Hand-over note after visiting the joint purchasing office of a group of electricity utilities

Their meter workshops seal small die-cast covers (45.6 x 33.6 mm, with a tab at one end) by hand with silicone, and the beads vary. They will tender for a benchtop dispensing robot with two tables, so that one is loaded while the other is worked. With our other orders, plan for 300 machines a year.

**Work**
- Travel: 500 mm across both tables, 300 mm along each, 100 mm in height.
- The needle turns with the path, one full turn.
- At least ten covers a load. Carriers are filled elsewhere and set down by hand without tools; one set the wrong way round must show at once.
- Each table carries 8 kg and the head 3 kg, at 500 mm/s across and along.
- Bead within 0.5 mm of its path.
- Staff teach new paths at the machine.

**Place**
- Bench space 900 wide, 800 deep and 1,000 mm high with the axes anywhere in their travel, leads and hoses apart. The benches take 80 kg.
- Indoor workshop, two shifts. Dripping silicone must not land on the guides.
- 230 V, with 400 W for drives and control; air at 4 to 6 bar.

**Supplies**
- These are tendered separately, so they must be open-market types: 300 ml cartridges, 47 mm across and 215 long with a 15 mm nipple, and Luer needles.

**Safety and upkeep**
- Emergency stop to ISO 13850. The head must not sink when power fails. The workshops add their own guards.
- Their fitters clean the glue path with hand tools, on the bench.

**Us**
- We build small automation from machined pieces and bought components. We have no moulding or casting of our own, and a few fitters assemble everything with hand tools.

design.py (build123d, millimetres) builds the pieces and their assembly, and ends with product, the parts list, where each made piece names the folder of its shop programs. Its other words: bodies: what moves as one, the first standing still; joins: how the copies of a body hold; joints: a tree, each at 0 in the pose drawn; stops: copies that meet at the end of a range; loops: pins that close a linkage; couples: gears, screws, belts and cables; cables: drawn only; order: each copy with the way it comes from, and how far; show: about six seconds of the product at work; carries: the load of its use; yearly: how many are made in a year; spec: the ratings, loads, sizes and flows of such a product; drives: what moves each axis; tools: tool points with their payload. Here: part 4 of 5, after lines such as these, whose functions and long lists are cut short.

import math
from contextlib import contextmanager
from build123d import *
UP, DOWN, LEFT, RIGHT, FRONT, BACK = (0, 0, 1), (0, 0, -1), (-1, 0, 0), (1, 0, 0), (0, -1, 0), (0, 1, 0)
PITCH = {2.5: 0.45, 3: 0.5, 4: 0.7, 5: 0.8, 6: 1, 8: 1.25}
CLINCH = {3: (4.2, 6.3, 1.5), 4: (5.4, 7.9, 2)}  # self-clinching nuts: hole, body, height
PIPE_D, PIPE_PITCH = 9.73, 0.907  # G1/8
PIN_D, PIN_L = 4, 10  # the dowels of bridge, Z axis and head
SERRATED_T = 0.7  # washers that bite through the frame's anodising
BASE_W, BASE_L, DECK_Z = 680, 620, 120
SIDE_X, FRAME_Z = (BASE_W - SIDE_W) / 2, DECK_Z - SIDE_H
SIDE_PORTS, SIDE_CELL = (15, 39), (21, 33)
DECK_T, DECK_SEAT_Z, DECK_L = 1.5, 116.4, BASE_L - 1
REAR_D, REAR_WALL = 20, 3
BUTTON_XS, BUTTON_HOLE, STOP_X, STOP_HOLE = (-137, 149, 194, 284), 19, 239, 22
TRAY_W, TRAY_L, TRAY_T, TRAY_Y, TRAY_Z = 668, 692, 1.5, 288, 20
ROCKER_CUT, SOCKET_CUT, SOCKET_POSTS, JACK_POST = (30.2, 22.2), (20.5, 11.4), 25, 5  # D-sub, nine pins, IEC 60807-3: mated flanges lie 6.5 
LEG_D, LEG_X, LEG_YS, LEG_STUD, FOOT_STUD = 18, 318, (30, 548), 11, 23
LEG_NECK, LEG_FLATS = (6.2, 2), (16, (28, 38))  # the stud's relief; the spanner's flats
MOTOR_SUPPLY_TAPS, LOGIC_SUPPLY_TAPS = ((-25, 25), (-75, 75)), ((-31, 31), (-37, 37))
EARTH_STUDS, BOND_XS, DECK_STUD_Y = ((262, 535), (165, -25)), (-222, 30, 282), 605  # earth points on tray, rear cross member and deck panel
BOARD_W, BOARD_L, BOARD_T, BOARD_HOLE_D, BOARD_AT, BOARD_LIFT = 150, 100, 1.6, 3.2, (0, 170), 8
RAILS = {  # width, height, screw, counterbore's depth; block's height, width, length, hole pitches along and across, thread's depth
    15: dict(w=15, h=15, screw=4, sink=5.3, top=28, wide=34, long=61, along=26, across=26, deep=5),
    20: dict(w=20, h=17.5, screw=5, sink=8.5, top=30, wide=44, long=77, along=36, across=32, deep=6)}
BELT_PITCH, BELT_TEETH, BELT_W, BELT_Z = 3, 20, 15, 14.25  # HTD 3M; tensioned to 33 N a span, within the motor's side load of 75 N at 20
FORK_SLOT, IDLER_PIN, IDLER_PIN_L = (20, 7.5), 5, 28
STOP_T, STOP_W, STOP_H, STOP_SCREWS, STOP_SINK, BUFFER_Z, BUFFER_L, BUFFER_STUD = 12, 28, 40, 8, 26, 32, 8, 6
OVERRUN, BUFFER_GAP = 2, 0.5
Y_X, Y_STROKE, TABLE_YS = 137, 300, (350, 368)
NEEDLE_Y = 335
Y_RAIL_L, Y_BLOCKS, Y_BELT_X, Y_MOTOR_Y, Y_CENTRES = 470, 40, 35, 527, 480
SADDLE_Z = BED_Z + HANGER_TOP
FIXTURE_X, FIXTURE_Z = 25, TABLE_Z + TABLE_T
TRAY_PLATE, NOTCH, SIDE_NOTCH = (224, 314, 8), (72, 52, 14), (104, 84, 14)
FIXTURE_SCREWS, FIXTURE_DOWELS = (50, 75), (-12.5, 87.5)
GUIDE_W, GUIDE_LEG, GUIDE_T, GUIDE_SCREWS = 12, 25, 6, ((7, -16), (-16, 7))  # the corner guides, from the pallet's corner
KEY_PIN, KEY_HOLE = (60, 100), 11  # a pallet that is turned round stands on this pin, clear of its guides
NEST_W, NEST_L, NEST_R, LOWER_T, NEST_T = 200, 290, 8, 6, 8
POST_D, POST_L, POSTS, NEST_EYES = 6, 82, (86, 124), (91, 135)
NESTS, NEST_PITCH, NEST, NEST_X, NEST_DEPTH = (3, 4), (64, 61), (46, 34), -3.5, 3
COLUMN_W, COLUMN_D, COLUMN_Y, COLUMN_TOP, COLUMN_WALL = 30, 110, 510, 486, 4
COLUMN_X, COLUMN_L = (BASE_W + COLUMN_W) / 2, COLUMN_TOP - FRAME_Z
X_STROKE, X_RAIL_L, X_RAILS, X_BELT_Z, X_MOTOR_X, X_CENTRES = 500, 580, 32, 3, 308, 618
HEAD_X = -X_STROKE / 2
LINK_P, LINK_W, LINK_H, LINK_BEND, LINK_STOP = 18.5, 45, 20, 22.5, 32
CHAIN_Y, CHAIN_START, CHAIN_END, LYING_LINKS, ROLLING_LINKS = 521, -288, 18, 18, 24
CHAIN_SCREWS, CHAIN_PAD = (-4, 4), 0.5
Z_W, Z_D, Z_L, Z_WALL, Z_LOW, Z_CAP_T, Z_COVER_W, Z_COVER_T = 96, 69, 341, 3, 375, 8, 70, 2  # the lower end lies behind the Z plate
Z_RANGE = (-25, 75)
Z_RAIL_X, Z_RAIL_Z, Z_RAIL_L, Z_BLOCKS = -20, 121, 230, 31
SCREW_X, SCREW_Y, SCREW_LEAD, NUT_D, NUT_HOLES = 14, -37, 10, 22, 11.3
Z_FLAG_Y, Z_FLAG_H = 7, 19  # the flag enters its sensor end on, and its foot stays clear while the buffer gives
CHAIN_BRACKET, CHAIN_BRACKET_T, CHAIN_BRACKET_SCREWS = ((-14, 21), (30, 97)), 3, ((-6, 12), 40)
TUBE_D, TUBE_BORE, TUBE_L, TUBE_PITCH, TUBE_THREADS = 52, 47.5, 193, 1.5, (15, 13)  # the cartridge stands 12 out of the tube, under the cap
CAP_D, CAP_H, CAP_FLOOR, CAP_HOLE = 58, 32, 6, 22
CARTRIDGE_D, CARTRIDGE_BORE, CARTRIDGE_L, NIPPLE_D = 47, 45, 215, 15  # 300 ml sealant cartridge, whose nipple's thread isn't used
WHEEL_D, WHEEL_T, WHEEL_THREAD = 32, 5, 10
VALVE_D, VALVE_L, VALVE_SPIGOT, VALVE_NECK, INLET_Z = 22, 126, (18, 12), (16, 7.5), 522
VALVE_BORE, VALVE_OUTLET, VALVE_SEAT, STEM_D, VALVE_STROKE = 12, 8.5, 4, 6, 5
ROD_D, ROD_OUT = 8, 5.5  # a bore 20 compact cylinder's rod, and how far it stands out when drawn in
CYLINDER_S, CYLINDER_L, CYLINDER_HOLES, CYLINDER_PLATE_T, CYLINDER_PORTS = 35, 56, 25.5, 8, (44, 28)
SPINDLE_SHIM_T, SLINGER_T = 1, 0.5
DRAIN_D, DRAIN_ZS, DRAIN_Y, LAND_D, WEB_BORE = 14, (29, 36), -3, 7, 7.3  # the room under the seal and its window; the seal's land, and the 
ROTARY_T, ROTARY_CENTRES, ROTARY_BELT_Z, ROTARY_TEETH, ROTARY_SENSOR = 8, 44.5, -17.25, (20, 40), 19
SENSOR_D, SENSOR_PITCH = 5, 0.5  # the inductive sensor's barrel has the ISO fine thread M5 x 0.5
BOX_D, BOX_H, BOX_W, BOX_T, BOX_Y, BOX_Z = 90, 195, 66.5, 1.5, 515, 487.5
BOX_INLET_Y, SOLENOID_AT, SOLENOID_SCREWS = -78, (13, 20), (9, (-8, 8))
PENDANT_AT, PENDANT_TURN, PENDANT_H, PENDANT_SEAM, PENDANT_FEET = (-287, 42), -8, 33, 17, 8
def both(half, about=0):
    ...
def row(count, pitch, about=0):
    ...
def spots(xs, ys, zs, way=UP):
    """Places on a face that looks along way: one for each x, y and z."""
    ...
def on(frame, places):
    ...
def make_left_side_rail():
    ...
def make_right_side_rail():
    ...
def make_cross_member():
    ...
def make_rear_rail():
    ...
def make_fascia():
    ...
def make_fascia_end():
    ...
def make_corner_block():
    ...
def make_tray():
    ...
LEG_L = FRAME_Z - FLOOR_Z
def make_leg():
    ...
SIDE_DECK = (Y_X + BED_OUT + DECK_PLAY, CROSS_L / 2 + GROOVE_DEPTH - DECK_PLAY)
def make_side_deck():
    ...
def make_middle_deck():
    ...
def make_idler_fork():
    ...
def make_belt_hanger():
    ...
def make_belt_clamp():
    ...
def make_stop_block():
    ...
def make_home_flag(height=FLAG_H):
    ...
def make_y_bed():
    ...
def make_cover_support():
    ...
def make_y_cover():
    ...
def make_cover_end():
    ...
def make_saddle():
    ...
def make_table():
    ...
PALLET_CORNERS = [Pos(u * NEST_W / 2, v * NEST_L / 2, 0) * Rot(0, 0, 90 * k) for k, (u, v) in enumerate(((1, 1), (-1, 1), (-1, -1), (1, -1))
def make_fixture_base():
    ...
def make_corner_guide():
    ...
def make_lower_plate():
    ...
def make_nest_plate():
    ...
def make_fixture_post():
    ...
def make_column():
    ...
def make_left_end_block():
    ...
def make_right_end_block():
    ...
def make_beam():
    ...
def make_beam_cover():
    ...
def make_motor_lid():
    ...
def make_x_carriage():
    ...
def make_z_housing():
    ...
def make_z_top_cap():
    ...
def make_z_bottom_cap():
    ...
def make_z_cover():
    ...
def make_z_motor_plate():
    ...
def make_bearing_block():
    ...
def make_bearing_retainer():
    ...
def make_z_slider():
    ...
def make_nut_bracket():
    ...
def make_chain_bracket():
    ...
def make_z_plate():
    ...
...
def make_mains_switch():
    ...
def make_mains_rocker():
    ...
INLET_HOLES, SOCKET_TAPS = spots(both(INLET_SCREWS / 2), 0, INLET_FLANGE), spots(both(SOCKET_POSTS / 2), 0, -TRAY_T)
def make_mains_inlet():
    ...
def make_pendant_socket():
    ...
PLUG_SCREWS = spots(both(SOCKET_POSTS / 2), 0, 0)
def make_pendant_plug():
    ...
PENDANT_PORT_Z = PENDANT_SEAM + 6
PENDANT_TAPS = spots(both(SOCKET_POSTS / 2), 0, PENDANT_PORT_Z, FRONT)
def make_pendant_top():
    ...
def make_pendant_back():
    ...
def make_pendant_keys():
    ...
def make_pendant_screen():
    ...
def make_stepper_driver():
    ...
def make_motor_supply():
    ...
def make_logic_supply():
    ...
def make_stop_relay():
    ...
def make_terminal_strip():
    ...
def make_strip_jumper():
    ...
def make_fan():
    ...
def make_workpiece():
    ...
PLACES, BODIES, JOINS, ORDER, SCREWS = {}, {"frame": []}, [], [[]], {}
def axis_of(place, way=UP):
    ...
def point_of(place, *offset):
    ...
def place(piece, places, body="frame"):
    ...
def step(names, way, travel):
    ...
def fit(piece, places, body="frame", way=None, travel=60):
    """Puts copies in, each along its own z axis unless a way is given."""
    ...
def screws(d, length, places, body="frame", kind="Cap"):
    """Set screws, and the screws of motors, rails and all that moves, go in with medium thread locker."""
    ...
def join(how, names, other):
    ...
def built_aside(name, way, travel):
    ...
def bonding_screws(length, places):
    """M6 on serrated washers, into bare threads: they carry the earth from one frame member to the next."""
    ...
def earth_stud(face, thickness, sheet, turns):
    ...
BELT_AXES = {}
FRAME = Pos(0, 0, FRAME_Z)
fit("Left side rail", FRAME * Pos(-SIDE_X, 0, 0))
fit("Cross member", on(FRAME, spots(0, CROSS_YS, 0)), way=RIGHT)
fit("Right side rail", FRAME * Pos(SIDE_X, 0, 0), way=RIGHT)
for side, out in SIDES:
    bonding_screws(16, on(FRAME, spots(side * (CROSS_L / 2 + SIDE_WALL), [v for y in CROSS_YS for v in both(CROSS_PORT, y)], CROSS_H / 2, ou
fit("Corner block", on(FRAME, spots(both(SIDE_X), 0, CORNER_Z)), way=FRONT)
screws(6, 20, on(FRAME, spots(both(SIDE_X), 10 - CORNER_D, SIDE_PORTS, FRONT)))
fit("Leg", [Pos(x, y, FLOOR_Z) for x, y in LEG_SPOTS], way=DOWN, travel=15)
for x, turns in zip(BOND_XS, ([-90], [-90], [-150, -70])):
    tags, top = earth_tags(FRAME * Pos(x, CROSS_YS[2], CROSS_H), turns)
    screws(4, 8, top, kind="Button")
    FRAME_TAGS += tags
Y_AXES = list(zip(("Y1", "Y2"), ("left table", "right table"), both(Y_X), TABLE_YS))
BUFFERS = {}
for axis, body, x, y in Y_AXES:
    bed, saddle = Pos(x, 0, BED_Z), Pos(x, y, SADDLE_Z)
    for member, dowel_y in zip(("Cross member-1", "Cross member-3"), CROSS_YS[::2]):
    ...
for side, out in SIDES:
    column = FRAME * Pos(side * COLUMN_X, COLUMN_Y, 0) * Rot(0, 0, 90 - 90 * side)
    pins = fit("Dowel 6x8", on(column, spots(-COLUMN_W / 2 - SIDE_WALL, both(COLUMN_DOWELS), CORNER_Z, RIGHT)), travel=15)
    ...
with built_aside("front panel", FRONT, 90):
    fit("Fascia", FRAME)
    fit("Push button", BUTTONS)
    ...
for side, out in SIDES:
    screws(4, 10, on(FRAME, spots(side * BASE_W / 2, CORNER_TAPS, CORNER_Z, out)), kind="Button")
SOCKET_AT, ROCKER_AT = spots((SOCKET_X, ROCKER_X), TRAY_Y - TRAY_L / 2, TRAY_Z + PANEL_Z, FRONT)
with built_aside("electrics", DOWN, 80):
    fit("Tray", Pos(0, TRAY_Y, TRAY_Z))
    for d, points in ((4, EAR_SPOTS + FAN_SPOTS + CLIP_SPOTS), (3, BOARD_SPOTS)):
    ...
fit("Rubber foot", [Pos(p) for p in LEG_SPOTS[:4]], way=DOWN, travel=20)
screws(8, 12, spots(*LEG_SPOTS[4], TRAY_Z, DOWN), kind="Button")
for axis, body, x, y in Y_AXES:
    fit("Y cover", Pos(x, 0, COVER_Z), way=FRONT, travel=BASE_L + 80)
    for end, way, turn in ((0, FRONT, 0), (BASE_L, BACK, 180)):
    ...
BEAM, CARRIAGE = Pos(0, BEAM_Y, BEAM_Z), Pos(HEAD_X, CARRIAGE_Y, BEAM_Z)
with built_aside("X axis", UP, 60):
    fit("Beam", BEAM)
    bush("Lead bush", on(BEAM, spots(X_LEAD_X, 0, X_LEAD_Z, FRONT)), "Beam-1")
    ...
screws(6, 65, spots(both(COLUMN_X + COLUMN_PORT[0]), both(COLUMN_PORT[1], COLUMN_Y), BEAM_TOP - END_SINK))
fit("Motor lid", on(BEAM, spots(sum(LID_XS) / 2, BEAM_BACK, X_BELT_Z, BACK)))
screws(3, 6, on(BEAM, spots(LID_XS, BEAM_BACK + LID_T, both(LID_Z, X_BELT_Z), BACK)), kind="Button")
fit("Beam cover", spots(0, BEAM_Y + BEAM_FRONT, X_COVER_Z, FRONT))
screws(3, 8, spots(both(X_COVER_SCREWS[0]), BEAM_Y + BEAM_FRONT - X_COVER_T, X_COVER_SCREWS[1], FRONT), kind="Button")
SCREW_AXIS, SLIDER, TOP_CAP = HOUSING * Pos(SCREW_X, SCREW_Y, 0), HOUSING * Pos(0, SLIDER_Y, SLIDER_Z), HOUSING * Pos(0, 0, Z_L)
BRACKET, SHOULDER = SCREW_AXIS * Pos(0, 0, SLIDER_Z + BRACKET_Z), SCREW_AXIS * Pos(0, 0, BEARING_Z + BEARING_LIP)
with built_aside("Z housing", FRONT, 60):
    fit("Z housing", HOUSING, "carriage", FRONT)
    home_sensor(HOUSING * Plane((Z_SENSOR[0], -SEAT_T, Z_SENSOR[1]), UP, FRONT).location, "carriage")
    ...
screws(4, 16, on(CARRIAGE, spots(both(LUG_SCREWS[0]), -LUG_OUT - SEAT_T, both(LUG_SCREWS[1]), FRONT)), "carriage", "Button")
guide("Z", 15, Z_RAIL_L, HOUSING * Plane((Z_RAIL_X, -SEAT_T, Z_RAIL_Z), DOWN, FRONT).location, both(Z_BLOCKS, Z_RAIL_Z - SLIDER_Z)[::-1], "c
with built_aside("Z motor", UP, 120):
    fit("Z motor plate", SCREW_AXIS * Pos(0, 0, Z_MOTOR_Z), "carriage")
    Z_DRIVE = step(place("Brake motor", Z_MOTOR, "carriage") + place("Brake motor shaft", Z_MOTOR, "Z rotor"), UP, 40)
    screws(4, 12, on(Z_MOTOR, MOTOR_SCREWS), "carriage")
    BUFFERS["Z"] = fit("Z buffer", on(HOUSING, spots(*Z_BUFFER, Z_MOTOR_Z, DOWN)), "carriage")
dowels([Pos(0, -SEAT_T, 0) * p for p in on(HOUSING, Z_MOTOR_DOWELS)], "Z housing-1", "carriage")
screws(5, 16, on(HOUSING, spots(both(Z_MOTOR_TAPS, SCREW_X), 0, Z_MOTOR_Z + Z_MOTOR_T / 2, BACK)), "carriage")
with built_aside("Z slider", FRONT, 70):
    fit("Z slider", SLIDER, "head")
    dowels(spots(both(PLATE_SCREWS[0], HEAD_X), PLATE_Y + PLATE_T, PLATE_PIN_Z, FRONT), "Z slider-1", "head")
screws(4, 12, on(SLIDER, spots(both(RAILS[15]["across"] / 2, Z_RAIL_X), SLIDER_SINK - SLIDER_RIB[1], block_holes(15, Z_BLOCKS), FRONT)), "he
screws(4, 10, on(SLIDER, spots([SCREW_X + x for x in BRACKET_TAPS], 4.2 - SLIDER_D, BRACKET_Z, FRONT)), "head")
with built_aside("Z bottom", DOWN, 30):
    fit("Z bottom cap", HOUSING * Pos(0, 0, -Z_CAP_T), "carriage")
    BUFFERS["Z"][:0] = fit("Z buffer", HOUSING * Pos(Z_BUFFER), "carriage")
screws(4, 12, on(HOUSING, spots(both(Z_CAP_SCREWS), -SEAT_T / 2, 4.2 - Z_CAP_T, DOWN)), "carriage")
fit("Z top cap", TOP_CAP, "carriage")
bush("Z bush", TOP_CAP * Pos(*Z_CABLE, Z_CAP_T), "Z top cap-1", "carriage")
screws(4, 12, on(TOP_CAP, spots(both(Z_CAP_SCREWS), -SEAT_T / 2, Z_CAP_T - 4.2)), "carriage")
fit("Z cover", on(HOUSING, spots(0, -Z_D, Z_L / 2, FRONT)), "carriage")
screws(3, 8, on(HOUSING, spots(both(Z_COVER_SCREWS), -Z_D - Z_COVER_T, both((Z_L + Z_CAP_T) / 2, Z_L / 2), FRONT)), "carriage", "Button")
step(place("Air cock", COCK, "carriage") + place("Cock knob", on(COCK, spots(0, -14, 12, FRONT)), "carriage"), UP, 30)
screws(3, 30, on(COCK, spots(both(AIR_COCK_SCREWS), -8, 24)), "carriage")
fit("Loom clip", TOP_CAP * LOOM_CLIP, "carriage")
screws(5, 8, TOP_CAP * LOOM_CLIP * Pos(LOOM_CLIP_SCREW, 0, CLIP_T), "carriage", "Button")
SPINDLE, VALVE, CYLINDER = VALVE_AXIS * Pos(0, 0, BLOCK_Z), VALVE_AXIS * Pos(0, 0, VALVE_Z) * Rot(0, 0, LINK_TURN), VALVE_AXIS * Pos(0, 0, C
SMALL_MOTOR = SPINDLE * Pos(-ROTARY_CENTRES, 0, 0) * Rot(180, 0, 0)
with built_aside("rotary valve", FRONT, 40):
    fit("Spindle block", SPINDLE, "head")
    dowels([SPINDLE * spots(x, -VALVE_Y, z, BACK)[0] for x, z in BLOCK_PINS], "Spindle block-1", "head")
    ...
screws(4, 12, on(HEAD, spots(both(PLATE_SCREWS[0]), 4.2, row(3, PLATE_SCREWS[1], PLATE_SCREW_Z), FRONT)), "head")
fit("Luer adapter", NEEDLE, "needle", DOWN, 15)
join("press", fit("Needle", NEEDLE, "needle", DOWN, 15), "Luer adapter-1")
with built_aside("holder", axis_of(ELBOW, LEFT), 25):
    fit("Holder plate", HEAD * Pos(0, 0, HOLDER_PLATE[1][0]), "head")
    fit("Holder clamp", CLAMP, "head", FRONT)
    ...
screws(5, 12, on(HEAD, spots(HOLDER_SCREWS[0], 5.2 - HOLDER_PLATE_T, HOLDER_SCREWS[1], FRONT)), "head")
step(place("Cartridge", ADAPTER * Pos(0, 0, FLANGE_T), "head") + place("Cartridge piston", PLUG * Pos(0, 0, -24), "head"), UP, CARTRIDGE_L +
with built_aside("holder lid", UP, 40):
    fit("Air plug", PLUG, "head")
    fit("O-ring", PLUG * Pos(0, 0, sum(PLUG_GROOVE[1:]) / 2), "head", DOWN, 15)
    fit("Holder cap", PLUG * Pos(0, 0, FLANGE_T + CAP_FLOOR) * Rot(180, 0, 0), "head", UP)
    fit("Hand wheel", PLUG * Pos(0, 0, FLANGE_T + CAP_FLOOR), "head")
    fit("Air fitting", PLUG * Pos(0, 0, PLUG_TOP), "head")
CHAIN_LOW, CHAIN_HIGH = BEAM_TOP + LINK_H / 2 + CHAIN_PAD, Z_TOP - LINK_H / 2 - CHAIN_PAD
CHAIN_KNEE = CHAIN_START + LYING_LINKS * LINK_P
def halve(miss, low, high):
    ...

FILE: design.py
def chain_slopes(travel):
    """The slope of each rolling link at that X travel: a straight run, a bend, and an arched upper run."""
    def slopes(start, arch):
        run = ROLLING_LINKS - start - 7
        return [min(max((k + 1 - start) * LINK_BEND, 0), 180 - arch * min((ROLLING_LINKS - k) / run, 1.3) ** 2) for k in range(ROLLING_LINKS)]

    def reach(way, angles):
        return LINK_P * sum(way(math.radians(a)) for a in angles)

    def level(start):
        return slopes(start, halve(lambda arch: reach(math.sin, slopes(start, arch)) - (CHAIN_HIGH - CHAIN_LOW), 0, 60))

    return level(halve(lambda start: reach(math.cos, level(start)) - (HEAD_X + CHAIN_END + travel - CHAIN_KNEE), 0, ROLLING_LINKS - 9))


def chain_bends(travel):
    angles = [0] + chain_slopes(travel)
    return [b - a for a, b in zip(angles, angles[1:])]


LINKS = [Pos(CHAIN_START + k * LINK_P, CHAIN_Y, CHAIN_LOW) for k in range(LYING_LINKS)]
for bend in chain_bends(0):
    LINKS.append(LINKS[-1] * Pos(LINK_P, 0, 0) * Rot(0, -bend, 0))
LINKS.append(Pos(HEAD_X + CHAIN_END, CHAIN_Y, CHAIN_HIGH) * Rot(0, 180, 0))
LINK_BODIES = ["frame"] * LYING_LINKS + [f"chain link {k + 1}" for k in range(ROLLING_LINKS)] + ["carriage"]
END_LINK_SCREWS = spots(LINK_P / 2, CHAIN_SCREWS, 1.5 - LINK_H / 2)
fit("Chain end", LINKS[0])
screws(3, 6, on(LINKS[0], END_LINK_SCREWS), kind="Button")
fit("Chain grip", LINKS[0], travel=25)
with built_aside("chain bracket", UP, 40):
    fit("Chain bracket", TOP_CAP * Pos(0, 0, Z_CAP_T), "carriage")
    fit("Chain end", LINKS[-1], "carriage")
    screws(3, 5, on(LINKS[-1], END_LINK_SCREWS), "carriage", "Button")
    fit("Chain grip", LINKS[-1], "carriage", travel=25)
screws(4, 10, on(TOP_CAP, spots(*CHAIN_BRACKET_SCREWS, Z_CAP_T + CHAIN_BRACKET_T)), "carriage", "Button")
last = "Chain end-1"
for where, body in zip(LINKS[1:-1], LINK_BODIES[1:-1]):
    link = place("Chain link", where, body)
    ORDER[-1].append({"put": link, "in_place": "opened"})
    if body == "frame":
        join("linked", link, last)
    last = link[0]

# Three ties gather the cables that arch down to the rotary motor
LOOM_TIES = [("carriage", (-232, 348, 736), (2, -1, -2)), ("head", (-197, 329, 632), (0.1, -0.15, -1)), ("head", (-240, 306, 459), (-0.3, -0.2, -1))]
for body, at, way in LOOM_TIES:
    ORDER[-1].append({"put": place("Loom tie", Plane(at, Vector(FRONT).cross(Vector(way)), way).location, body), "in_place": "tied"})

# Air box
BOX = spots(-COLUMN_X - COLUMN_W / 2 - BOX_W, BOX_Y, BOX_Z, RIGHT)[0]
GAUGE, BLANK, REGULATOR = on(BOX, BOX_DIALS)
UNIONS, INSIDE_BOX = on(BOX, BOX_UNIONS), Pos(0, 0, -BOX_T) * Rot(180, 0, 0)
SOLENOID = BOX * Pos(*SOLENOID_AT, BOX_T)
PORTS = on(SOLENOID, [p * Rot(0, 0, 180) for p in SOLENOID_OUTLETS] + SOLENOID_SUPPLY)
fit("Box standoff", [BOX * p * Pos(0, 0, -BOX_W) for p in BOX_SCREWS], travel=15)
with built_aside("air box", LEFT, 80):
    fit("Air box", BOX)
    ORDER[-1].append({"put": place("Regulator", REGULATOR), "path": [[0, 42, 0], [70, 0, 0]]})
    fit("Regulator nut", REGULATOR)
    step(place("Gauge", GAUGE) + place("Gauge dial", GAUGE * Pos(0, 0, 1)), FRONT, 50)
    ORDER[-1].append({"put": place("Gauge nut", GAUGE * INSIDE_BOX), "path": [[0, 35, 0], [70, 0, 0]]})
    fit("Air union", UNIONS, travel=25)
    fit("Union nut", [p * INSIDE_BOX for p in UNIONS], travel=14)
    join("snap", fit("Blank plug", BLANK) + fit("Grommet", on(BOX, BOX_CABLE)), "Air box-1")
    with built_aside("solenoid valve", RIGHT, 80):
        fit("Solenoid valve", SOLENOID)
        fit("Port elbow", PORTS, travel=12)
        fit("Silencer", on(SOLENOID, SOLENOID_EXHAUSTS), travel=12)
    screws(3, 25, on(SOLENOID, spots(*SOLENOID_SCREWS, -BOX_T, DOWN)), kind="Button")
    fit("Nyloc nut M3", on(SOLENOID, spots(*SOLENOID_SCREWS, SOLENOID_T)))
screws(4, 8, on(BOX, BOX_SCREWS), kind="Button")

# Deck and rear rail close the base once every lead is plugged in
DECK_TAGS = []
for k, (piece, x) in enumerate(zip(("Side deck", "Middle deck", "Side deck"), row(3, sum(SIDE_DECK) / 2)), 1):
    with built_aside(f"deck {k}", BACK, BASE_L + 10):
        panel = fit(piece, Pos(x, BASE_L / 2, DECK_SEAT_Z))
        DECK_TAGS += earth_stud(spots(x, DECK_STUD_Y, DECK_SEAT_Z, DOWN)[0], DECK_T, panel[0], [100])
fit("Rear rail", FRAME * Pos(0, BASE_L, 0), way=BACK)
bonding_screws(16, on(FRAME, spots(both(SIDE_X), BASE_L + REAR_WALL, SIDE_PORTS, BACK)))

# Pendant
PENDANT = Pos(*PENDANT_AT, DECK_SEAT_Z + DECK_T) * Rot(0, 0, PENDANT_TURN)
PENDANT_FACE = PENDANT * Pos(0, 0, PENDANT_H - 1.5)
PLUGS = [SOCKET_AT * Pos(0, 0, JACK_POST), PENDANT * spots(0, 0, PENDANT_PORT_Z, FRONT)[0]]
ORDER[-1].append({"put": place("Pendant back", PENDANT) + place("Pendant top", PENDANT) + place("Pendant keys", PENDANT_FACE) + place("Pendant screen", PENDANT_FACE),
                  "path": [[0, -10, 0], [0, 0, 60]]})
join("rests", ["Pendant back-1"], "Side deck-1")
fit("Pendant plug", PLUGS, travel=15)

# Fixtures
for axis, body, x, y in Y_AXES:
    base_at = Pos(x + FIXTURE_X, y, FIXTURE_Z)
    lower_at = base_at * Pos(0, 0, TRAY_PLATE[2])
    nest_at = lower_at * Pos(0, 0, LOWER_T + POST_L)
    with built_aside(f"{axis} fixture base", UP, 20):
        base = fit("Fixture base", base_at, body)
        join("press", fit("Grooved pin", base_at * Pos(*KEY_PIN, 0.5), body), base[0])
        guides = on(lower_at, PALLET_CORNERS)  # tightened against a pallet, over feeler strips
        fit("Corner guide", guides, body)
        screws(3, 10, [corner * Pos(u, v, GUIDE_T - 3.2) for corner in guides for u, v in GUIDE_SCREWS], body)
    screws(5, 10, on(lower_at, spots(both(FIXTURE_SCREWS[0]), both(FIXTURE_SCREWS[1]), -5.2)), body)
    with built_aside(f"{axis} pallet", UP, 20):
        join("rests", fit("Lower plate", lower_at, body), base[0])
        fit("Fixture post", on(lower_at, spots(both(POSTS[0]), both(POSTS[1]), LOWER_T)), body)
        screws(3, 8, on(lower_at, spots(both(POSTS[0]), both(POSTS[1]), 3.2, DOWN)), body)
        nests = fit("Nest plate", nest_at, body)
        screws(3, 8, on(nest_at, spots(both(POSTS[0]), both(POSTS[1]), NEST_T - 5.2)), body)
    if axis == "Y1":
        screws(5, 8, on(nest_at, spots(both(NEST_EYES[0]), NEST_EYES[1], NEST_T)), body, "Button")
        join("rests", fit("Workpiece", on(nest_at, spots(row(3, NEST_PITCH[0], NEST_X)[:2], 1.5 * NEST_PITCH[1], NEST_T - NEST_DEPTH)), body, travel=20), nests[0])


def copies(piece, shape):
    return [where * shape for where in PLACES[piece]]


if __name__ == "__main__":
    assembly = Compound(children=[
        *copies("Left side rail", make_left_side_rail()),  # Left side rail
        *copies("Cross member", make_cross_member()),  # Cross member
        *copies("Right side rail", make_right_side_rail()),  # Right side rail
        *copies("Serrated washer", make_ring(6.4, 10, SERRATED_T)),  # Serrated washer
        *copies("Corner block", make_corner_block()),  # Corner block
        *copies("Leg", make_leg()),  # Leg
        *copies("Toothed washer", make_ring(4.3, 8, TOOTHED_T)),  # Toothed washer
        *copies("Earth tag", make_earth_tag()),  # Earth tag
        *copies("Y bed", make_y_bed()),  # Y bed
        *copies("Lead bush", make_cable_bush(*BUSHES["Lead"])),  # Lead bush
        *copies("Y rail", make_rail(20, Y_RAIL_L)),  # Y rail
        *copies("Y block", make_rail_block(20)),  # Y block
        *copies("Stepper motor", make_stepper_motor()),  # Stepper motor
        *copies("Stepper shaft", make_stepper_shaft()),  # Stepper shaft
        *copies("Drive pulley", make_drive_pulley()),  # Drive pulley
        *copies("Idler fork", make_idler_fork()),  # Idler fork
        *copies("Idler", make_idler()),  # Idler
        *copies("Bearing 685 inner", make_ring(5, 6.9, 5)),  # Bearing 685 inner
        *copies("Bearing 685 outer", make_ring(7, 11, 5)),  # Bearing 685 outer
        *copies("Shim", make_ring(5.05, 6.8, 0.5)),  # Shim
        *copies("Idler spacer", make_ring(5.1, 6.8, IDLER_L - 10)),  # Idler spacer
        *copies("Belt hanger", make_belt_hanger()),  # Belt hanger
        *copies("Y belt", make_belt(BELT_PITCH, (BELT_TEETH, BELT_TEETH), Y_CENTRES, BELT_W)),  # Y belt
        *copies("Belt clamp", make_belt_clamp()),  # Belt clamp
        *copies("Stop block", make_stop_block()),  # Stop block
        *copies("Buffer", make_buffer(16)),  # Buffer
        *copies("Home sensor", make_home_sensor()),  # Home sensor
        *copies("Cover support", make_cover_support()),  # Cover support
        *copies("Saddle", make_saddle()),  # Saddle
        *copies("Home flag", make_home_flag()),  # Home flag
        *copies("Column", make_column()),  # Column
        *copies("Column bush", make_cable_bush(*BUSHES["Column"])),  # Column bush
        *copies("Washer M8", make_ring(8.4, 16, 1.6)),  # Washer M8
        *copies("Nyloc nut M8", make_nyloc_nut(8, 13, 6.8, 2.4)),  # Nyloc nut M8
        *copies("Side deck", make_side_deck()),  # Side deck
        *copies("Earth stud", make_earth_stud()),  # Earth stud
        *copies("Nut M4", make_nut(4, 7, 3.2)),  # Nut M4
        *copies("Middle deck", make_middle_deck()),  # Middle deck
        *copies("Rear rail", make_rear_rail()),  # Rear rail
        *copies("Fascia", make_fascia()),  # Fascia
        *copies("Push button", make_push_button()),  # Push button
        *copies("Button nut", make_nut(BUTTON_HOLE, 22, 3)),  # Button nut
        *copies("Stop switch", make_stop_switch()),  # Stop switch
        *copies("Stop mushroom", make_stop_mushroom()),  # Stop mushroom
        *copies("Stop nut", make_nut(STOP_HOLE, 25, 3)),  # Stop nut
        *copies("Fascia end", make_fascia_end()),  # Fascia end
        *copies("Tray", make_tray()),  # Tray
        *copies("Clinch nut M4", make_clinch_nut(4)),  # Clinch nut M4
        *copies("Clinch nut M3", make_clinch_nut(3)),  # Clinch nut M3
        *copies("Motor supply", make_motor_supply()),  # Motor supply
        *copies("Logic supply", make_logic_supply()),  # Logic supply
        *copies("Washer M3", make_ring(3.2, 7, 0.5)),  # Washer M3
        *copies("Rotary driver", make_stepper_driver()),  # Rotary driver
        *copies("Stepper driver", make_stepper_driver()),  # Stepper driver
        *copies("Stop relay", make_stop_relay()),  # Stop relay
        *copies("Terminal strip", make_terminal_strip()),  # Terminal strip
        *copies("Strip jumper", make_strip_jumper()),  # Strip jumper
        *copies("Fan", make_fan()),  # Fan
        *copies("Board standoff", make_standoff(3, 5.5, BOARD_LIFT, 4)),  # Board standoff
        *copies("Motion board", make_motion_board()),  # Motion board
        *copies("Mains inlet", make_mains_inlet()),  # Mains inlet
        *copies("Nyloc nut M3", make_nyloc_nut(3, 5.5, 2.4, 1.6)),  # Nyloc nut M3
        *copies("Mains switch", make_mains_switch()),  # Mains switch
        *copies("Mains rocker", make_mains_rocker()),  # Mains rocker
        *copies("Pendant socket", make_pendant_socket()),  # Pendant socket
        *copies("Jack post", make_standoff(3, 5, JACK_POST, 6)),  # Jack post
        *copies("Rubber foot", make_rubber_foot()),  # Rubber foot
        *copies("Y cover", make_y_cover()),  # Y cover
        *copies("Cover end", make_cover_end()),  # Cover end
        *copies("Table", make_table()),  # Table
        *copies("Beam", make_beam()),  # Beam
        *copies("Beam bush", make_cable_bush(*BUSHES["Beam"])),  # Beam bush
        *copies("X rail", make_rail(15, X_RAIL_L)),  # X rail
        *copies("X block", make_rail_block(15)),  # X block
        *copies("X belt", make_belt(BELT_PITCH, (BELT_TEETH, BELT_TEETH), X_CENTRES, BELT_W)),  # X belt
        *copies("X carriage", make_x_carriage()),  # X carriage
        *copies("Left end block", make_left_end_block()),  # Left end block
        *copies("Right end block", make_right_end_block()),  # Right end block
        *copies("Motor lid", make_motor_lid()),  # Motor lid
        *copies("Beam cover", make_beam_cover()),  # Beam cover
        *copies("Z housing", make_z_housing()),  # Z housing
        *copies("Z rail", make_rail(15, Z_RAIL_L)),  # Z rail
        *copies("Z block", make_rail_block(15)),  # Z block
        *copies("Bearing block", make_bearing_block()),  # Bearing block
        *copies("Bearing 708 inner", make_ring(8, 14.4, 7)),  # Bearing 708 inner
        *copies("Bearing 708 outer", make_ring(14.5, 22, 7)),  # Bearing 708 outer
        *copies("Bearing retainer", make_bearing_retainer()),  # Bearing retainer
        *copies("Ball screw", make_ball_screw()),  # Ball screw
        *copies("Ball nut", make_ball_nut()),  # Ball nut
        *copies("Nut bracket", make_nut_bracket()),  # Nut bracket
        *copies("Z home flag", make_home_flag(Z_FLAG_H)),  # Z home flag
        *copies("Lock nut", make_nut(8, 12, 6)),  # Lock nut
        *copies("Coupling", make_coupling()),  # Coupling
        *copies("Z motor plate", make_z_motor_plate()),  # Z motor plate
        *copies("Brake motor", make_brake_motor()),  # Brake motor
        *copies("Brake motor shaft", make_brake_motor_shaft()),  # Brake motor shaft
        *copies("Z buffer", make_buffer(10)),  # Z buffer
        *copies("Z slider", make_z_slider()),  # Z slider
        *copies("Z bottom cap", make_z_bottom_cap()),  # Z bottom cap
        *copies("Z top cap", make_z_top_cap()),  # Z top cap
        *copies("Z bush", make_cable_bush(*BUSHES["Z"])),  # Z bush
        *copies("Z cover", make_z_cover()),  # Z cover
        *copies("Air cock", make_air_cock()),  # Air cock
        *copies("Cock knob", make_cock_knob()),  # Cock knob
        *copies("Loom clip", make_loom_clip()),  # Loom clip
        *copies("Spindle block", make_spindle_block()),  # Spindle block
        *copies("Bearing 688 inner", make_ring(8, 10.6, 5)),  # Bearing 688 inner
        *copies("Bearing 688 outer", make_ring(10.7, 16, 5)),  # Bearing 688 outer
        *copies("Wave washer", make_wave_washer()),  # Wave washer
        *copies("Inner spacer", make_inner_spacer()),  # Inner spacer
        *copies("Spindle shim", make_ring(8.05, 10.5, SPINDLE_SHIM_T)),  # Spindle shim
        *copies("Slinger", make_ring(8.05, 13.5, SLINGER_T)),  # Slinger
        *copies("Spindle nut", make_nut(8, 10, 3)),  # Spindle nut
        *copies("Rotary plate", make_rotary_plate()),  # Rotary plate
        *copies("Needle spindle", make_needle_spindle()),  # Needle spindle
        *copies("Spindle pulley", make_spindle_pulley()),  # Spindle pulley
        *copies("Home vane", make_home_vane()),  # Home vane
        *copies("Rotary motor", make_rotary_motor()),  # Rotary motor
        *copies("Rotary shaft", make_rotary_shaft()),  # Rotary shaft
        *copies("Case screw", make_case_screw()),  # Case screw

        *copies("Rotary pulley", make_rotary_pulley()),  # Rotary pulley
        *copies("Rotary belt", make_belt(2, ROTARY_TEETH, ROTARY_CENTRES, 6)),  # Rotary belt
        *copies("Rotary sensor", make_rotary_sensor()),  # Rotary sensor
        *copies("Sensor nut", make_nut(5, 8, 2.5)),  # Sensor nut
        *copies("Valve body", make_valve_body()),  # Valve body
        *copies("Spindle seal", make_lip_seal(LAND_D, LIP_SEAL_D)),  # Spindle seal
        *copies("Stem seal", make_lip_seal(STEM_D, VALVE_BORE)),  # Stem seal
        *copies("Valve sleeve", make_valve_sleeve()),  # Valve sleeve
        *copies("Stem gland", make_stem_gland()),  # Stem gland
        *copies("Hose barb", make_hose_barb()),  # Hose barb
        *copies("Cylinder plate", make_cylinder_plate()),  # Cylinder plate
        *copies("Valve cylinder", make_valve_cylinder()),  # Valve cylinder
        *copies("Cylinder rod", make_cylinder_rod()),  # Cylinder rod
        *copies("Valve stem", make_valve_stem()),  # Valve stem
        *copies("Air elbow", make_air_elbow()),  # Air elbow
        *copies("Elbow collar", make_elbow_collar()),  # Elbow collar
        *copies("Cable tie", make_cable_tie()),  # Cable tie
        *copies("Z plate", make_z_plate()),  # Z plate
        *copies("Luer adapter", make_luer_adapter()),  # Luer adapter
        *copies("Needle", make_needle()),  # Needle
        *copies("Holder plate", make_holder_plate()),  # Holder plate
        *copies("Holder clamp", make_holder_clamp()),  # Holder clamp
        *copies("Holder tube", make_holder_tube()),  # Holder tube
        *copies("Holder cap", make_holder_cap()),  # Holder cap
        *copies("Outlet adapter", make_outlet_adapter()),  # Outlet adapter
        *copies("Nipple seal", make_ring(9, NIPPLE_D, 5)),  # Nipple seal
        *copies("Elbow seal", make_ring(PIPE_D + 0.1, 14, 2.4)),  # Elbow seal
        *copies("Glue elbow", make_glue_elbow()),  # Glue elbow
        *copies("Glue hose", make_ring(HOSE_BORE, HOSE_D, HOSE_L)),  # Glue hose
        *copies("Hose clamp", make_hose_clamp()),  # Hose clamp
        *copies("Cartridge", make_cartridge()),  # Cartridge
        *copies("Cartridge piston", make_cartridge_piston()),  # Cartridge piston
        *copies("Air plug", make_air_plug()),  # Air plug
        *copies("O-ring", make_o_ring()),  # O-ring
        *copies("Hand wheel", make_hand_wheel()),  # Hand wheel
        *copies("Air fitting", make_air_fitting()),  # Air fitting
        *copies("Chain end", make_chain_end()),  # Chain end
        *copies("Chain grip", make_chain_grip()),  # Chain grip
        *copies("Chain bracket", make_chain_bracket()),  # Chain bracket
        *copies("Chain link", make_chain_link()),  # Chain link
        *copies("Loom tie", make_loom_tie()),  # Loom tie
        *copies("Box standoff", make_standoff(4, 7, BOX_W - BOX_T, 6)),  # Box standoff
        *copies("Air box", make_air_box()),  # Air box
        *copies("Regulator", make_regulator()),  # Regulator
        *copies("Regulator nut", make_ring(28, 34, 6)),  # Regulator nut
        *copies("Gauge", make_gauge()),  # Gauge
        *copies("Gauge dial", make_gauge_dial()),  # Gauge dial
        *copies("Gauge nut", make_ring(38, 44, 4)),  # Gauge nut
        *copies("Air union", make_air_union()),  # Air union
        *copies("Union nut", make_nut(10, 13, 3)),  # Union nut
        *copies("Blank plug", make_blank_plug()),  # Blank plug
        *copies("Grommet", make_grommet()),  # Grommet
        *copies("Solenoid valve", make_solenoid_valve()),  # Solenoid valve
        *copies("Port elbow", make_port_elbow()),  # Port elbow
        *copies("Silencer", make_silencer()),  # Silencer
        *copies("Pendant back", make_pendant_back()),  # Pendant back
        *copies("Pendant top", make_pendant_top()),  # Pendant top
        *copies("Pendant keys", make_pendant_keys()),  # Pendant keys
        *copies("Pendant screen", make_pendant_screen()),  # Pendant screen
        *copies("Pendant plug", make_pendant_plug()),  # Pendant plug
        *copies("Fixture base", make_fixture_base()),  # Fixture base
        *copies("Grooved pin", make_grooved_pin()),  # Grooved pin
        *copies("Corner guide", make_corner_guide()),  # Corner guide
        *copies("Lower plate", make_lower_plate()),  # Lower plate
        *copies("Fixture post", make_fixture_post()),  # Fixture post
        *copies("Nest plate", make_nest_plate()),  # Nest plate
        *copies("Workpiece", make_workpiece()),  # Workpiece
        *copies("Button screw M2.5x5", make_button_screw(2.5, 5)),  # Button screw M2.5x5
        *copies("Button screw M3x4", make_button_screw(3, 4)),  # Button screw M3x4
        *copies("Button screw M3x5", make_button_screw(3, 5)),  # Button screw M3x5
        *copies("Button screw M3x6", make_button_screw(3, 6)),  # Button screw M3x6
        *copies("Button screw M3x8", make_button_screw(3, 8)),  # Button screw M3x8
        *copies("Button screw M3x10", make_button_screw(3, 10)),  # Button screw M3x10
        *copies("Button screw M3x25", make_button_screw(3, 25)),  # Button screw M3x25
        *copies("Button screw M4x6", make_button_screw(4, 6)),  # Button screw M4x6
        *copies("Button screw M4x8", make_button_screw(4, 8)),  # Button screw M4x8
        *copies("Button screw M4x10", make_button_screw(4, 10)),  # Button screw M4x10
        *copies("Button screw M4x16", make_button_screw(4, 16)),  # Button screw M4x16
        *copies("Button screw M5x8", make_button_screw(5, 8)),  # Button screw M5x8
        *copies("Button screw M8x12", make_button_screw(8, 12)),  # Button screw M8x12
        *copies("Cap screw M3x8", make_cap_screw(3, 8)),  # Cap screw M3x8
        *copies("Cap screw M3x10", make_cap_screw(3, 10)),  # Cap screw M3x10
        *copies("Cap screw M3x12", make_cap_screw(3, 12)),  # Cap screw M3x12
        *copies("Cap screw M3x30", make_cap_screw(3, 30)),  # Cap screw M3x30
        *copies("Cap screw M4x10", make_cap_screw(4, 10)),  # Cap screw M4x10
        *copies("Cap screw M4x12", make_cap_screw(4, 12)),  # Cap screw M4x12
        *copies("Cap screw M4x16", make_cap_screw(4, 16)),  # Cap screw M4x16
        *copies("Cap screw M4x20", make_cap_screw(4, 20)),  # Cap screw M4x20
        *copies("Cap screw M4x25", make_cap_screw(4, 25)),  # Cap screw M4x25
        *copies("Cap screw M4x40", make_cap_screw(4, 40)),  # Cap screw M4x40
        *copies("Cap screw M4x60", make_cap_screw(4, 60)),  # Cap screw M4x60
        *copies("Cap screw M5x10", make_cap_screw(5, 10)),  # Cap screw M5x10
        *copies("Cap screw M5x12", make_cap_screw(5, 12)),  # Cap screw M5x12
        *copies("Cap screw M5x16", make_cap_screw(5, 16)),  # Cap screw M5x16
        *copies("Cap screw M5x25", make_cap_screw(5, 25)),  # Cap screw M5x25
        *copies("Cap screw M6x16", make_cap_screw(6, 16)),  # Cap screw M6x16
        *copies("Cap screw M6x20", make_cap_screw(6, 20)),  # Cap screw M6x20
        *copies("Cap screw M6x35", make_cap_screw(6, 35)),  # Cap screw M6x35
        *copies("Cap screw M6x65", make_cap_screw(6, 65)),  # Cap screw M6x65
        *copies("Cap screw M8x50", make_cap_screw(8, 50)),  # Cap screw M8x50
        *copies("Dowel 4x10", make_dowel(PIN_D, PIN_L)),  # Dowel 4x10
        *copies("Dowel 5x28", make_dowel(IDLER_PIN - 0.01, IDLER_PIN_L)),  # Dowel 5x28
        *copies("Dowel 6x8", make_dowel(6, 8)),  # Dowel 6x8
        *copies("Dowel 6x16", make_dowel(6, 16)),  # Dowel 6x16
        *copies("Set screw M3x4", make_set_screw(3, 4)),  # Set screw M3x4
        *copies("Set screw M4x5", make_set_screw(4, 5)),  # Set screw M4x5
    ])

# ---------------------------------------------------------------- pieces

PROFILE, PLATE, SHEET, STEEL, STAINLESS, PHENOLIC = "aluminium 6063-T6", "aluminium 6061-T6", "aluminium 5052-H32", "steel DC01", "stainless steel 303", "phenolic laminate"
SILVER, BLACK, PUTTY, BROWN, ORANGE = "aluminium", "#1d2024 anodised", "#cfccc0 paint", "#b4622a plastic", "#d9822b plastic"


def threads(places, d, length, male=False, pitch=None):
    return [{"male": male, "d": d, "pitch": pitch or PITCH[d], "from": point_of(p), "to": point_of(p, 0, 0, -length)} for p in places]


def axial(d, high, low, male=False, pitch=None):
    return threads([Pos(0, 0, high)], d, high - low, male, pitch)


def made(material, finish, *names):
    return {name: {"folder": name.lower().replace(" ", "_"), "material": material, "finish": finish} for name in names}


def bought(name, material, finish, grams=None, tapped=None, **more):
    return {"bought": name, "material": material, "finish": finish, **({"grams": grams} if grams else {}), **({"threads": tapped} if tapped else {}), **more}


def guide_pieces(name, size, length, grams):
    unit = f"profile rail {size}, {length} long, with wiped blocks"
    return {f"{name} rail": bought(unit, "bearing steel", "ground steel", grams[0]),
            f"{name} block": bought(unit, "bearing steel", "ground steel", grams[1], threads(block_taps(size), RAILS[size]["screw"], RAILS[size]["deep"]))}


STEPPER, SMALL_STEPPER = "NEMA stepper motor 23, 56 x 56, D shaft 8, 30 long, 1.2 N m, 2.8 A", "closed-loop stepper motor 42 x 70 with encoder, D shaft 5, 0.45 N m, 1.5 A"
BRAKE_STEPPER = "NEMA 23 stepper motor, D shaft 8, 1.2 N m, 2.8 A, with power-off brake 1 N m, 24 V 9 W"
STRIP_UNIT = "barrier terminal strip, six poles, 25 A, with a jumper bar across all six"
BALL_SCREW, CHAIN, CYLINDER_UNIT = "ball screw and nut 12 x 10, thread 175 long", "drag chain 15 x 35, R 33, half closed, with snap-open bars, end links and their cable grips", "compact air cylinder, bore 20, stroke 5, inside thread M4, double acting"
PENDANT_UNIT, STOP_UNIT, ROCKER_UNIT = "teach pendant with screen and keypad, RS-232, 5 V 1 W", "emergency stop button 22, two NC contacts, 24 V 3 A", "lit rocker switch, two poles, 250 V 16 A"
ELBOW_UNIT, COCK_UNIT, GAUGE_UNIT, CARTRIDGE_UNIT = "push-in elbow M5 for tube 4, with its seal", "venting 3/2 hand valve for tube 4", "panel pressure gauge 40, 10 bar, back entry", "silicone cartridge 300 ml"

PIECES = {
    **made(PROFILE, SILVER, "Left side rail", "Right side rail", "Cross member", "Rear rail", "Fascia", "Y bed", "Y cover", "Saddle", "Column", "Beam", "Z housing"),
    **made(PLATE, SILVER, "Corner block", "Idler fork", "Belt hanger", "Stop block", "Cover support", "Table", "Left end block", "Right end block", "X carriage",
           "Z top cap", "Z bottom cap", "Z motor plate", "Bearing block", "Z slider", "Nut bracket", "Z plate", "Holder plate", "Holder clamp", "Air plug", "Hand wheel",
           "Cylinder plate", "Spindle block"),
    **made(PLATE, BLACK, "Holder tube", "Holder cap", "Rotary plate"),
    **made(SHEET, SILVER, "Fascia end", "Cover end", "Beam cover", "Motor lid", "Z cover"),
    **made(SHEET, PUTTY, "Side deck", "Middle deck"),
    **made(SHEET, "#c4c7c4 paint", "Tray"),
    **made(STEEL, "#e4e4e0 paint", "Air box"),
    **made(STEEL, "zinc steel", "Belt clamp", "Home flag", "Z home flag", "Home vane", "Bearing retainer", "Chain bracket"),
    **made(STAINLESS, "stainless steel", "Fixture post", "Outlet adapter", "Valve body", "Valve stem", "Valve sleeve", "Needle spindle", "Inner spacer"),
    **made("free-cutting steel 11SMnPb30", "zinc steel", "Leg"),
    **made("brass C360", "brass", "Stem gland"),
    **made(PHENOLIC, BROWN, "Fixture base", "Corner guide", "Lower plate", "Nest plate"),
    **made("FR4", "green plastic", "Motion board"),
    **SCREWS,
    **{name: {"bought": f"ISO2338 {name.split()[1]}"} for name in PLACES if name.startswith("Dowel")},
    **{f"Bearing {size} {ring}": {"bought": f"BEARING {size}"} for size in (685, 688) for ring in ("inner", "outer")},
    **{f"Bearing 708 {ring}": bought("angular contact ball bearing 708, 8 x 22 x 7", "bearing steel", "ground steel") for ring in ("inner", "outer")},
    **{f"Nyloc nut M{d}": {"bought": f"ISO10511 M{d}"} for d in (3, 8)},
    **{f"Washer M{d}": {"bought": f"ISO7089 M{d}"} for d in (3, 8)},
    **{f"Clinch nut M{d}": {"bought": f"CLINCH M{d}"} for d in CLINCH},
    "Earth stud": {"bought": "STUD M4x10"},
    "Grooved pin": bought("grooved pin ISO 8740, 5 x 14", "steel", "steel"),
    "Nut M4": {"bought": "ISO4032 M4"},
    "O-ring": {"bought": "ORING 40x2.5"},
    "Shim": bought("shim ring 5 x 7 x 0.5", "steel", "steel"),
    "Dowel 5x28": bought("parallel pin ISO 2338, 5 h8 x 28", "steel", "ground steel"),
    "Idler spacer": bought("spacer sleeve 5 x 7 x 8.5", "steel", "steel"),
    "Wave washer": bought("bearing preload wave washer 12 x 15.8 x 0.25, three waves, free height 1.3", "spring steel", "steel", flexible=True),
    "Spindle shim": bought("shim ring 8 x 10.5 x 1", "stainless steel 304", "stainless steel"),
    "Slinger": bought("shim ring 8 x 13.5 x 0.5", "stainless steel 304", "stainless steel"),
    "Spindle nut": bought("thin nut M8 x 0.75, 10 across flats, with thread locker", "stainless steel 304", "stainless steel", tapped=axial(8, 3, 0, pitch=SPINDLE_PITCH)),
    "Serrated washer": bought("serrated contact washer 6.4 x 10 x 0.7", "spring steel", "zinc steel"),
    "Lock nut": bought("bearing lock nut M8 x 1, with locking screw", "steel", "blackened steel", tapped=axial(8, 6, 0, pitch=1)),
    "Rubber foot": bought("rubber foot 40 x 20 with stud M8", "rubber", "black rubber", 40, axial(8, TRAY_Z + FOOT_STUD, TRAY_Z, True)),
    "Buffer": bought("rubber buffer 16 x 8 with stud M4", "rubber", "black rubber", 3.5, axial(4, 0, -BUFFER_STUD, True)),
    "Z buffer": bought("rubber buffer 10 x 8 with stud M4", "rubber", "black rubber", 1.5, axial(4, 0, -BUFFER_STUD, True)),
    **guide_pieces("X", 15, X_RAIL_L, (840, 180)), **guide_pieces("Y", 20, Y_RAIL_L, (1040, 300)), **guide_pieces("Z", 15, Z_RAIL_L, (335, 180)),
    "Stepper motor": bought(STEPPER, "laminated steel", "black paint", 680),
    "Stepper shaft": bought(STEPPER, "stainless steel 303", "ground steel", 20),
    "Brake motor": bought(BRAKE_STEPPER, "laminated steel", "black paint", 1010),
    "Brake motor shaft": bought(BRAKE_STEPPER, "stainless steel 303", "ground steel", 20),
    "Case screw": bought(SMALL_STEPPER, "steel", "zinc steel", 0.2),
    "Rotary motor": bought(SMALL_STEPPER, "laminated steel", "black paint", 420, threads(SMALL_TAPS, 3, 4.5)),
    "Rotary shaft": bought(SMALL_STEPPER, "stainless steel 303", "ground steel", 8),
    "Drive pulley": bought("timing pulley HTD 3M, 20 teeth, 15 mm belt, bore 8", "brass", "brass", tapped=threads(hub_taps(16), 3, 4.5)),
    "Idler": bought("timing idler pulley HTD 3M, 20 teeth, 15 mm belt, for two 685 bearings", "aluminium", "aluminium"),
    "Rotary pulley": bought("timing pulley GT2, 20 teeth, 6 mm belt, bore 5, hub 14", "aluminium", "aluminium", tapped=threads(hub_taps(14), 3, 5)),
    "Spindle pulley": bought("timing pulley GT2, 40 teeth, 6 mm belt, bore 10", "aluminium", "aluminium", tapped=threads(hub_taps(26), 3, 8.5) + threads(VANE_TAPS, 2.5, 6)),
    "X belt": bought("timing belt HTD 3M, 15 wide, endless, 1296 long", "rubber", "black rubber", 45, flexible=True),
    "Y belt": bought("timing belt HTD 3M, 15 wide, endless, 1020 long", "rubber", "black rubber", 36, flexible=True),
    "Rotary belt": bought("timing belt GT2, 6 wide, endless, 150 long", "rubber", "black rubber", 1.2, flexible=True),
    "Ball screw": bought(BALL_SCREW, "bearing steel", "ground steel", 160, axial(8, *SCREW_THREAD[::-1], True, 1)),
    "Ball nut": bought(BALL_SCREW, "bearing steel", "grey steel", 110),
    "Coupling": bought("clamp coupling 20 x 25, bores 6 and 8", "aluminium", "aluminium", 17),
    "Chain link": bought(CHAIN, "PA6", "#34373c plastic"),
    "Chain end": bought(CHAIN, "PA6", "#34373c plastic"),
    "Chain grip": bought(CHAIN, "rubber", "black rubber"),
    "Loom clip": bought("rubber-lined P-clip 11, band 12, M5", "steel", "black rubber", 6),
    "Cable tie": bought("cable tie 2.5 x 100, nylon", "PA6", "white plastic", flexible=True),
    "Loom tie": bought("cable tie 2.5 x 60, nylon", "PA6", "white plastic", flexible=True),
    "Nipple seal": bought("flat sealing ring 9 x 15 x 5, FKM", "rubber FKM", "black rubber"),
    "Cartridge": bought(CARTRIDGE_UNIT, "HDPE", "white plastic"),
    "Cartridge piston": bought(CARTRIDGE_UNIT, "HDPE", "white plastic"),
    "Glue elbow": bought("hose elbow G1/8 for hose 9", "brass", "brass", tapped=axial(PIPE_D, ELBOW_TOP + 7, ELBOW_TOP - 2, True, PIPE_PITCH)),
    "Elbow seal": bought("flat sealing ring G1/8, FKM", "rubber FKM", "white plastic"),
    "Hose barb": bought("hose fitting G1/8 for hose 9, with thread sealant", "brass", "brass", tapped=axial(PIPE_D, 0, -5, True, PIPE_PITCH)),
    "Glue hose": bought("polyurethane hose 9 x 12, 10 bar", "TPU", "#e8dfd2 plastic", flexible=True),
    "Hose clamp": bought("worm-drive hose clip 10 to 16", "stainless steel 304", "stainless steel"),
    "Luer adapter": bought("Luer-lock adapter M5, with its seal", "stainless steel 303", "stainless steel", tapped=axial(5, 5, 0, True)),
    "Needle": bought("dispensing needle 16 G x 25, Luer lock", "stainless steel 304", "stainless steel"),
    "Stem seal": bought("FKM rod seal 6 x 12 x 5", "rubber FKM", "black rubber"),
    "Spindle seal": bought("FKM rotary pressure seal 7 x 14 x 5", "rubber FKM", "black rubber"),
    "Valve cylinder": bought(CYLINDER_UNIT, "aluminium", SILVER, 120, threads(CYLINDER_TAPS, 5, 5)),
    "Cylinder rod": bought(CYLINDER_UNIT, "stainless steel 303", "ground steel", 22, axial(4, 9 - ROD_OUT, -ROD_OUT)),
    "Air elbow": bought(ELBOW_UNIT, "PBT", "black plastic", tapped=axial(5, 0, -4, True)),
    "Elbow collar": bought(ELBOW_UNIT, "acetal", "#2f5fd0 plastic"),
    "Air fitting": bought("push-in fitting M5 for tube 4, with its seal", "brass", "nickel", tapped=axial(5, 0, -4, True)),
    "Air union": bought("push-in bulkhead union M10 x 1 for tube 4", "brass", "nickel", tapped=axial(10, 0, -14, True, 1)),
    "Union nut": bought("panel nut M10 x 1", "brass", "nickel", tapped=axial(10, 3, 0, pitch=1)),
    "Air cock": bought(COCK_UNIT, "PBT", "light grey plastic", 25),
    "Cock knob": bought(COCK_UNIT, "acetal", "#4f86c0 plastic"),
    "Gauge": bought(GAUGE_UNIT, "steel", "chrome", 60, axial(38, 0, -22, True, 1)),
    "Gauge dial": bought(GAUGE_UNIT, "aluminium", "white paint"),
    "Gauge nut": bought("ring nut M38 x 1", "steel", "zinc steel", tapped=axial(38, 4, 0, pitch=1)),
    "Regulator": bought("panel air regulator 0.5 to 7 bar, with gauge and through ports", "zinc", "black plastic", 140, axial(28, 8, -BOX_T, True, 1.5)),
    "Regulator nut": bought("ring nut M28 x 1.5", "acetal", "black plastic", tapped=axial(28, 6, 0, pitch=1.5)),
    "Blank plug": bought("hole plug 10", "PA6", "black plastic"),
    **{f"{name} bush": bought(f"snap-in cable grommet for hole {hole}, wall {wall}", "PA6", "black plastic") for name, (hole, wall) in BUSHES.items()},
    "Toothed washer": bought("toothed lock washer DIN 6798, M4", "spring steel", "zinc steel"),
    "Grommet": bought("rubber grommet 5 x 12", "rubber", "black rubber"),
    "Solenoid valve": bought("5/2 solenoid air valve G1/8, 24 V 2.5 W", "aluminium", "aluminium", 120,
                             threads(SOLENOID_OUTLETS + SOLENOID_SUPPLY + SOLENOID_EXHAUSTS, PIPE_D, 8, pitch=PIPE_PITCH)),
    "Port elbow": bought("compact push-in elbow G1/8 for tube 4, with its seal", "brass", "nickel", 12, axial(PIPE_D, 0, -6, True, PIPE_PITCH)),
    "Silencer": bought("flat sintered silencer G1/8", "brass", "brass", tapped=axial(PIPE_D, 0, -6, True, PIPE_PITCH)),
    "Box standoff": bought("hexagon standoff M4 x 65, male and female", "brass", "nickel", tapped=axial(4, 0, -6, True) + axial(4, BOX_W - BOX_T, BOX_W - BOX_T - 8)),
    "Board standoff": bought("hexagon standoff M3 x 8, male and female", "brass", "brass", tapped=axial(3, 0, -4, True) + axial(3, BOARD_LIFT, BOARD_LIFT - 6)),
    "Jack post": bought("D-sub jack post M3", "brass", "nickel", tapped=axial(3, 0, -6, True) + axial(3, JACK_POST, 0.7)),
    "Home sensor": bought("slotted photoelectric sensor with keyed socket, NPN, 24 V 15 mA", "PBT", "black plastic", 3),
    "Rotary sensor": bought("inductive sensor M5 x 0.5, 25 long, range 1.5 mm, NPN, 24 V 10 mA", "stainless steel 303", "black plastic", 3, axial(SENSOR_D, 20, 0, True, SENSOR_PITCH)),
    "Sensor nut": bought("sensor lock nut M5 x 0.5", "brass", "nickel", tapped=axial(SENSOR_D, 2.5, 0, pitch=SENSOR_PITCH)),
    "Push button": bought("metal push button 19, momentary, 24 V 2 A", "stainless steel 304", "stainless steel", 18, axial(BUTTON_HOLE, 0, -16, True, 1)),
    "Button nut": bought("panel nut M19 x 1", "brass", "nickel", tapped=axial(BUTTON_HOLE, 3, 0, pitch=1)),
    "Stop switch": bought(STOP_UNIT, "PA6", "#d9a521 plastic", 25, axial(STOP_HOLE, 0, -14, True, 1)),
    "Stop mushroom": bought(STOP_UNIT, "PC", "#c0282e plastic"),
    "Stop nut": bought("panel nut M22 x 1", "brass", "nickel", tapped=axial(STOP_HOLE, 3, 0, pitch=1)),
    "Mains switch": bought(ROCKER_UNIT, "PA6", "black plastic", 14),
    "Mains rocker": bought(ROCKER_UNIT, "PC", "#b0201c plastic"),
    "Mains inlet": bought("IEC C14 inlet with 4 A fuse and mains filter, 250 V", "PA6", "black plastic", 55),
    "Earth tag": bought("ring terminal M4, earth", "copper", "tin"),
    "Motor supply": bought("enclosed power supply 230 V to 36 V 350 W", "aluminium", "aluminium", 760, threads(spots(*MOTOR_SUPPLY_TAPS, 0, DOWN), 4, 5)),
    "Logic supply": bought("enclosed power supply 230 V to 24 V 50 W", "aluminium", "aluminium", 230, threads(spots(*LOGIC_SUPPLY_TAPS, 0, DOWN), 3, 4)),
    "Stepper driver": bought("microstepping driver 20 to 50 V, 4.2 A peak", "aluminium", "black paint", 230),
    "Rotary driver": bought("closed-loop microstepping driver 20 to 50 V, 3 A peak", "aluminium", "black paint", 230),
    "Stop relay": bought("flanged power relay with shrouded tabs, coil 24 V 1.5 W, two NO contacts 250 V 30 A and an NC mirror contact", "PBT", "black plastic", 45),
    "Terminal strip": bought(STRIP_UNIT, "PA6", "black plastic", 40),
    "Strip jumper": bought(STRIP_UNIT, "brass", "nickel"),
    "Fan": bought("fan 60 x 15, 24 V 2 W", "PBT", "black plastic", 35),
    "Pendant socket": bought("D-sub socket, nine pins, tapped flange", "steel", "nickel", 8, threads(SOCKET_TAPS, 3, 4)),
    "Pendant plug": bought("moulded D-sub plug, nine pins, of the pendant's lead", "PVC", ORANGE, 20, threads(PLUG_SCREWS, 3, 3.5, True)),
    "Pendant top": bought(PENDANT_UNIT, "ABS", "#46484a plastic", 190, threads(PENDANT_TAPS, 3, 5)),
    "Pendant back": bought(PENDANT_UNIT, "ABS", "#c9703a plastic", 110),
    "Pendant keys": bought(PENDANT_UNIT, "ABS", "#d8dad6 plastic"),
    "Pendant screen": bought(PENDANT_UNIT, "glass", "#2c3334 plastic"),
    "Workpiece": bought("die-cast cover to be sealed", "aluminium", "aluminium", prop=True),
}
PIECES["Holder tube"]["threads"] = axial(TUBE_D, TUBE_THREADS[0], 0, True, TUBE_PITCH) + axial(TUBE_D, TUBE_L, TUBE_L - TUBE_THREADS[1], True, TUBE_PITCH)
PIECES["Holder cap"]["threads"] = axial(TUBE_D, CAP_H, CAP_SHOULDER + CAP_RELIEF[1], pitch=TUBE_PITCH)
PIECES["Air plug"]["threads"] = axial(WHEEL_THREAD, PLUG_TOP, PLUG_TOP - WHEEL_T - 1, True, 1)
PIECES["Hand wheel"]["threads"] = axial(WHEEL_THREAD, WHEEL_T, 0, pitch=1)
PIECES["Valve body"]["threads"] = axial(VALVE_NECK[0], VALVE_TOP, VALVE_L + 1.5, True, 1)
PIECES["Cylinder plate"]["threads"] = axial(VALVE_NECK[0], CYLINDER_PLATE_T, 0, pitch=1)
PIECES["Needle spindle"]["threads"] = axial(JOURNAL_D, *SPINDLE_THREAD[::-1], True, SPINDLE_PITCH)
PIECES["Leg"]["threads"] = axial(8, LEG_L + LEG_STUD, LEG_L + LEG_NECK[1], True)
PIECES["Cross member"]["threads"] = axial(8, LEG_STUD + 2, 0)
for side, name in ((-1, "Left side rail"), (1, "Right side rail")):
    PIECES[name]["threads"] = threads(spots(side * (LEG_X - SIDE_X), LEG_YS, 0, DOWN), 8, LEG_STUD + 2)

# ---------------------------------------------------------------- joints and drives


def joint(name, kind, fixed, moving, where, way, limits=None, **more):
    return {"name": name, "type": kind, "on": fixed, "moves": moving, "at": point_of(where), "axis": list(way), **({"range": list(limits)} if limits else {}), **more}


WORK_Z, HOP_Z, SAFE_Z, BEAD = 17.5, 30, 70, (20.5, 14.5)
JOINTS = [
    *[joint(axis, "slide", "frame", body, Pos(x, y, SADDLE_Z), BACK, both(Y_STROKE / 2 + OVERRUN, NEEDLE_Y - y)) for axis, body, x, y in Y_AXES],
    joint("X", "slide", "frame", "carriage", CARRIAGE, RIGHT, (-OVERRUN, X_STROKE + OVERRUN), after={"Z": SAFE_Z}),
    joint("Z", "slide", "carriage", "head", SLIDER * Pos(Z_RAIL_X, 0, 0), UP, Z_RANGE),
    joint("R", "hinge", "head", "needle", SPINDLE, UP, (-180, 180)),
    joint("valve", "slide", "head", "stem", CYLINDER, DOWN, (0, VALVE_STROKE)),
    joint("Z rotor", "hinge", "carriage", "Z rotor", SHOULDER, UP),
    joint("R rotor", "hinge", "head", "R rotor", SMALL_MOTOR, UP)]

STOPS = [{"joint": j["name"], "at": end, "between": [mover, buffer]}
         for j, mover in zip(JOINTS, ("Saddle-1", "Saddle-2", "X carriage-1", "Z slider-1")) for end, buffer in zip(j["range"], BUFFERS[j["name"]])]
STOPS += [{"joint": "valve", "at": end, "between": ["Cylinder rod-1", "Valve cylinder-1"]} for end in (0, VALVE_STROKE)]
COUPLES = [{"follows": "Z rotor", "drive": "Z", "ratio": -360 / SCREW_LEAD, "between": ["Ball screw-1", "Ball nut-1"], "unit": True},
           {"follows": "R rotor", "drive": "R", "ratio": ROTARY_TEETH[1] / ROTARY_TEETH[0], "between": ["Rotary pulley-1", "Spindle pulley-1"], "belt": "Rotary belt-1"}]
# Rated is half of a stepper's holding torque and peak all of it, less the losses of belt, screw or seal.
DRIVES = [{"joint": "Z", "by": Z_DRIVE, "rated": 300, "peak": 650, "speed": 200, "brake": True},
          {"joint": "R", "by": ["Rotary motor-1", "Rotary shaft-1"], "rated": 0.3, "peak": 0.6, "speed": 360},
          {"joint": "valve", "by": ["Valve cylinder-1", "Cylinder rod-1"], "rated": 100, "peak": 155, "speed": 100}]
for axis, parts in BELT_AXES.items():
    JOINTS += [joint(f"{axis} rotor", "hinge", "frame", f"{axis} rotor", parts["frame"], axis_of(parts["frame"])),
               joint(f"{axis} idler", "hinge", "frame", f"{axis} idler", parts["idler_at"], axis_of(parts["frame"]))]
    COUPLES += [{"follows": f"{axis} rotor", "drive": axis, "ratio": 360 / (BELT_PITCH * BELT_TEETH), "between": [parts["pulley"], parts["hanger"]], "belt": parts["belt"]},
                {"follows": f"{axis} idler", "drive": f"{axis} rotor", "between": [parts["idler"], parts["pulley"]], "belt": parts["belt"]}]
    DRIVES.append({"joint": axis, "by": parts["motor"], "rated": 60, "peak": 120, "speed": 500})
REST_BENDS = chain_bends(0)
for k, bend in enumerate(REST_BENDS, LYING_LINKS):
    JOINTS.append(joint(LINK_BODIES[k], "hinge", LINK_BODIES[k - 1], LINK_BODIES[k], LINKS[k], FRONT, (round(-bend - 1, 2), round(LINK_STOP - bend, 2)), limp=True))


def traverse(start, end, seconds, **others):
    """An X move in short steps, with the chain rolling link by link; each other axis named goes from its first value to its second."""
    count, steps = math.ceil(abs(end - start) / LINK_P), []
    for k in range(1, count + 1):
        x = start + (end - start) * k / count
        chain = {f"chain link {n}": round(now - rest, 3) for n, (now, rest) in enumerate(zip(chain_bends(x), REST_BENDS), 1) if n not in (1, 21)}
        steps.append({"move": {"X": round(x, 3), **{name: round(a + (b - a) * k / count, 1) for name, (a, b) in others.items()}, **chain}, "seconds": round(seconds / count, 3), "steady": True})
    return steps
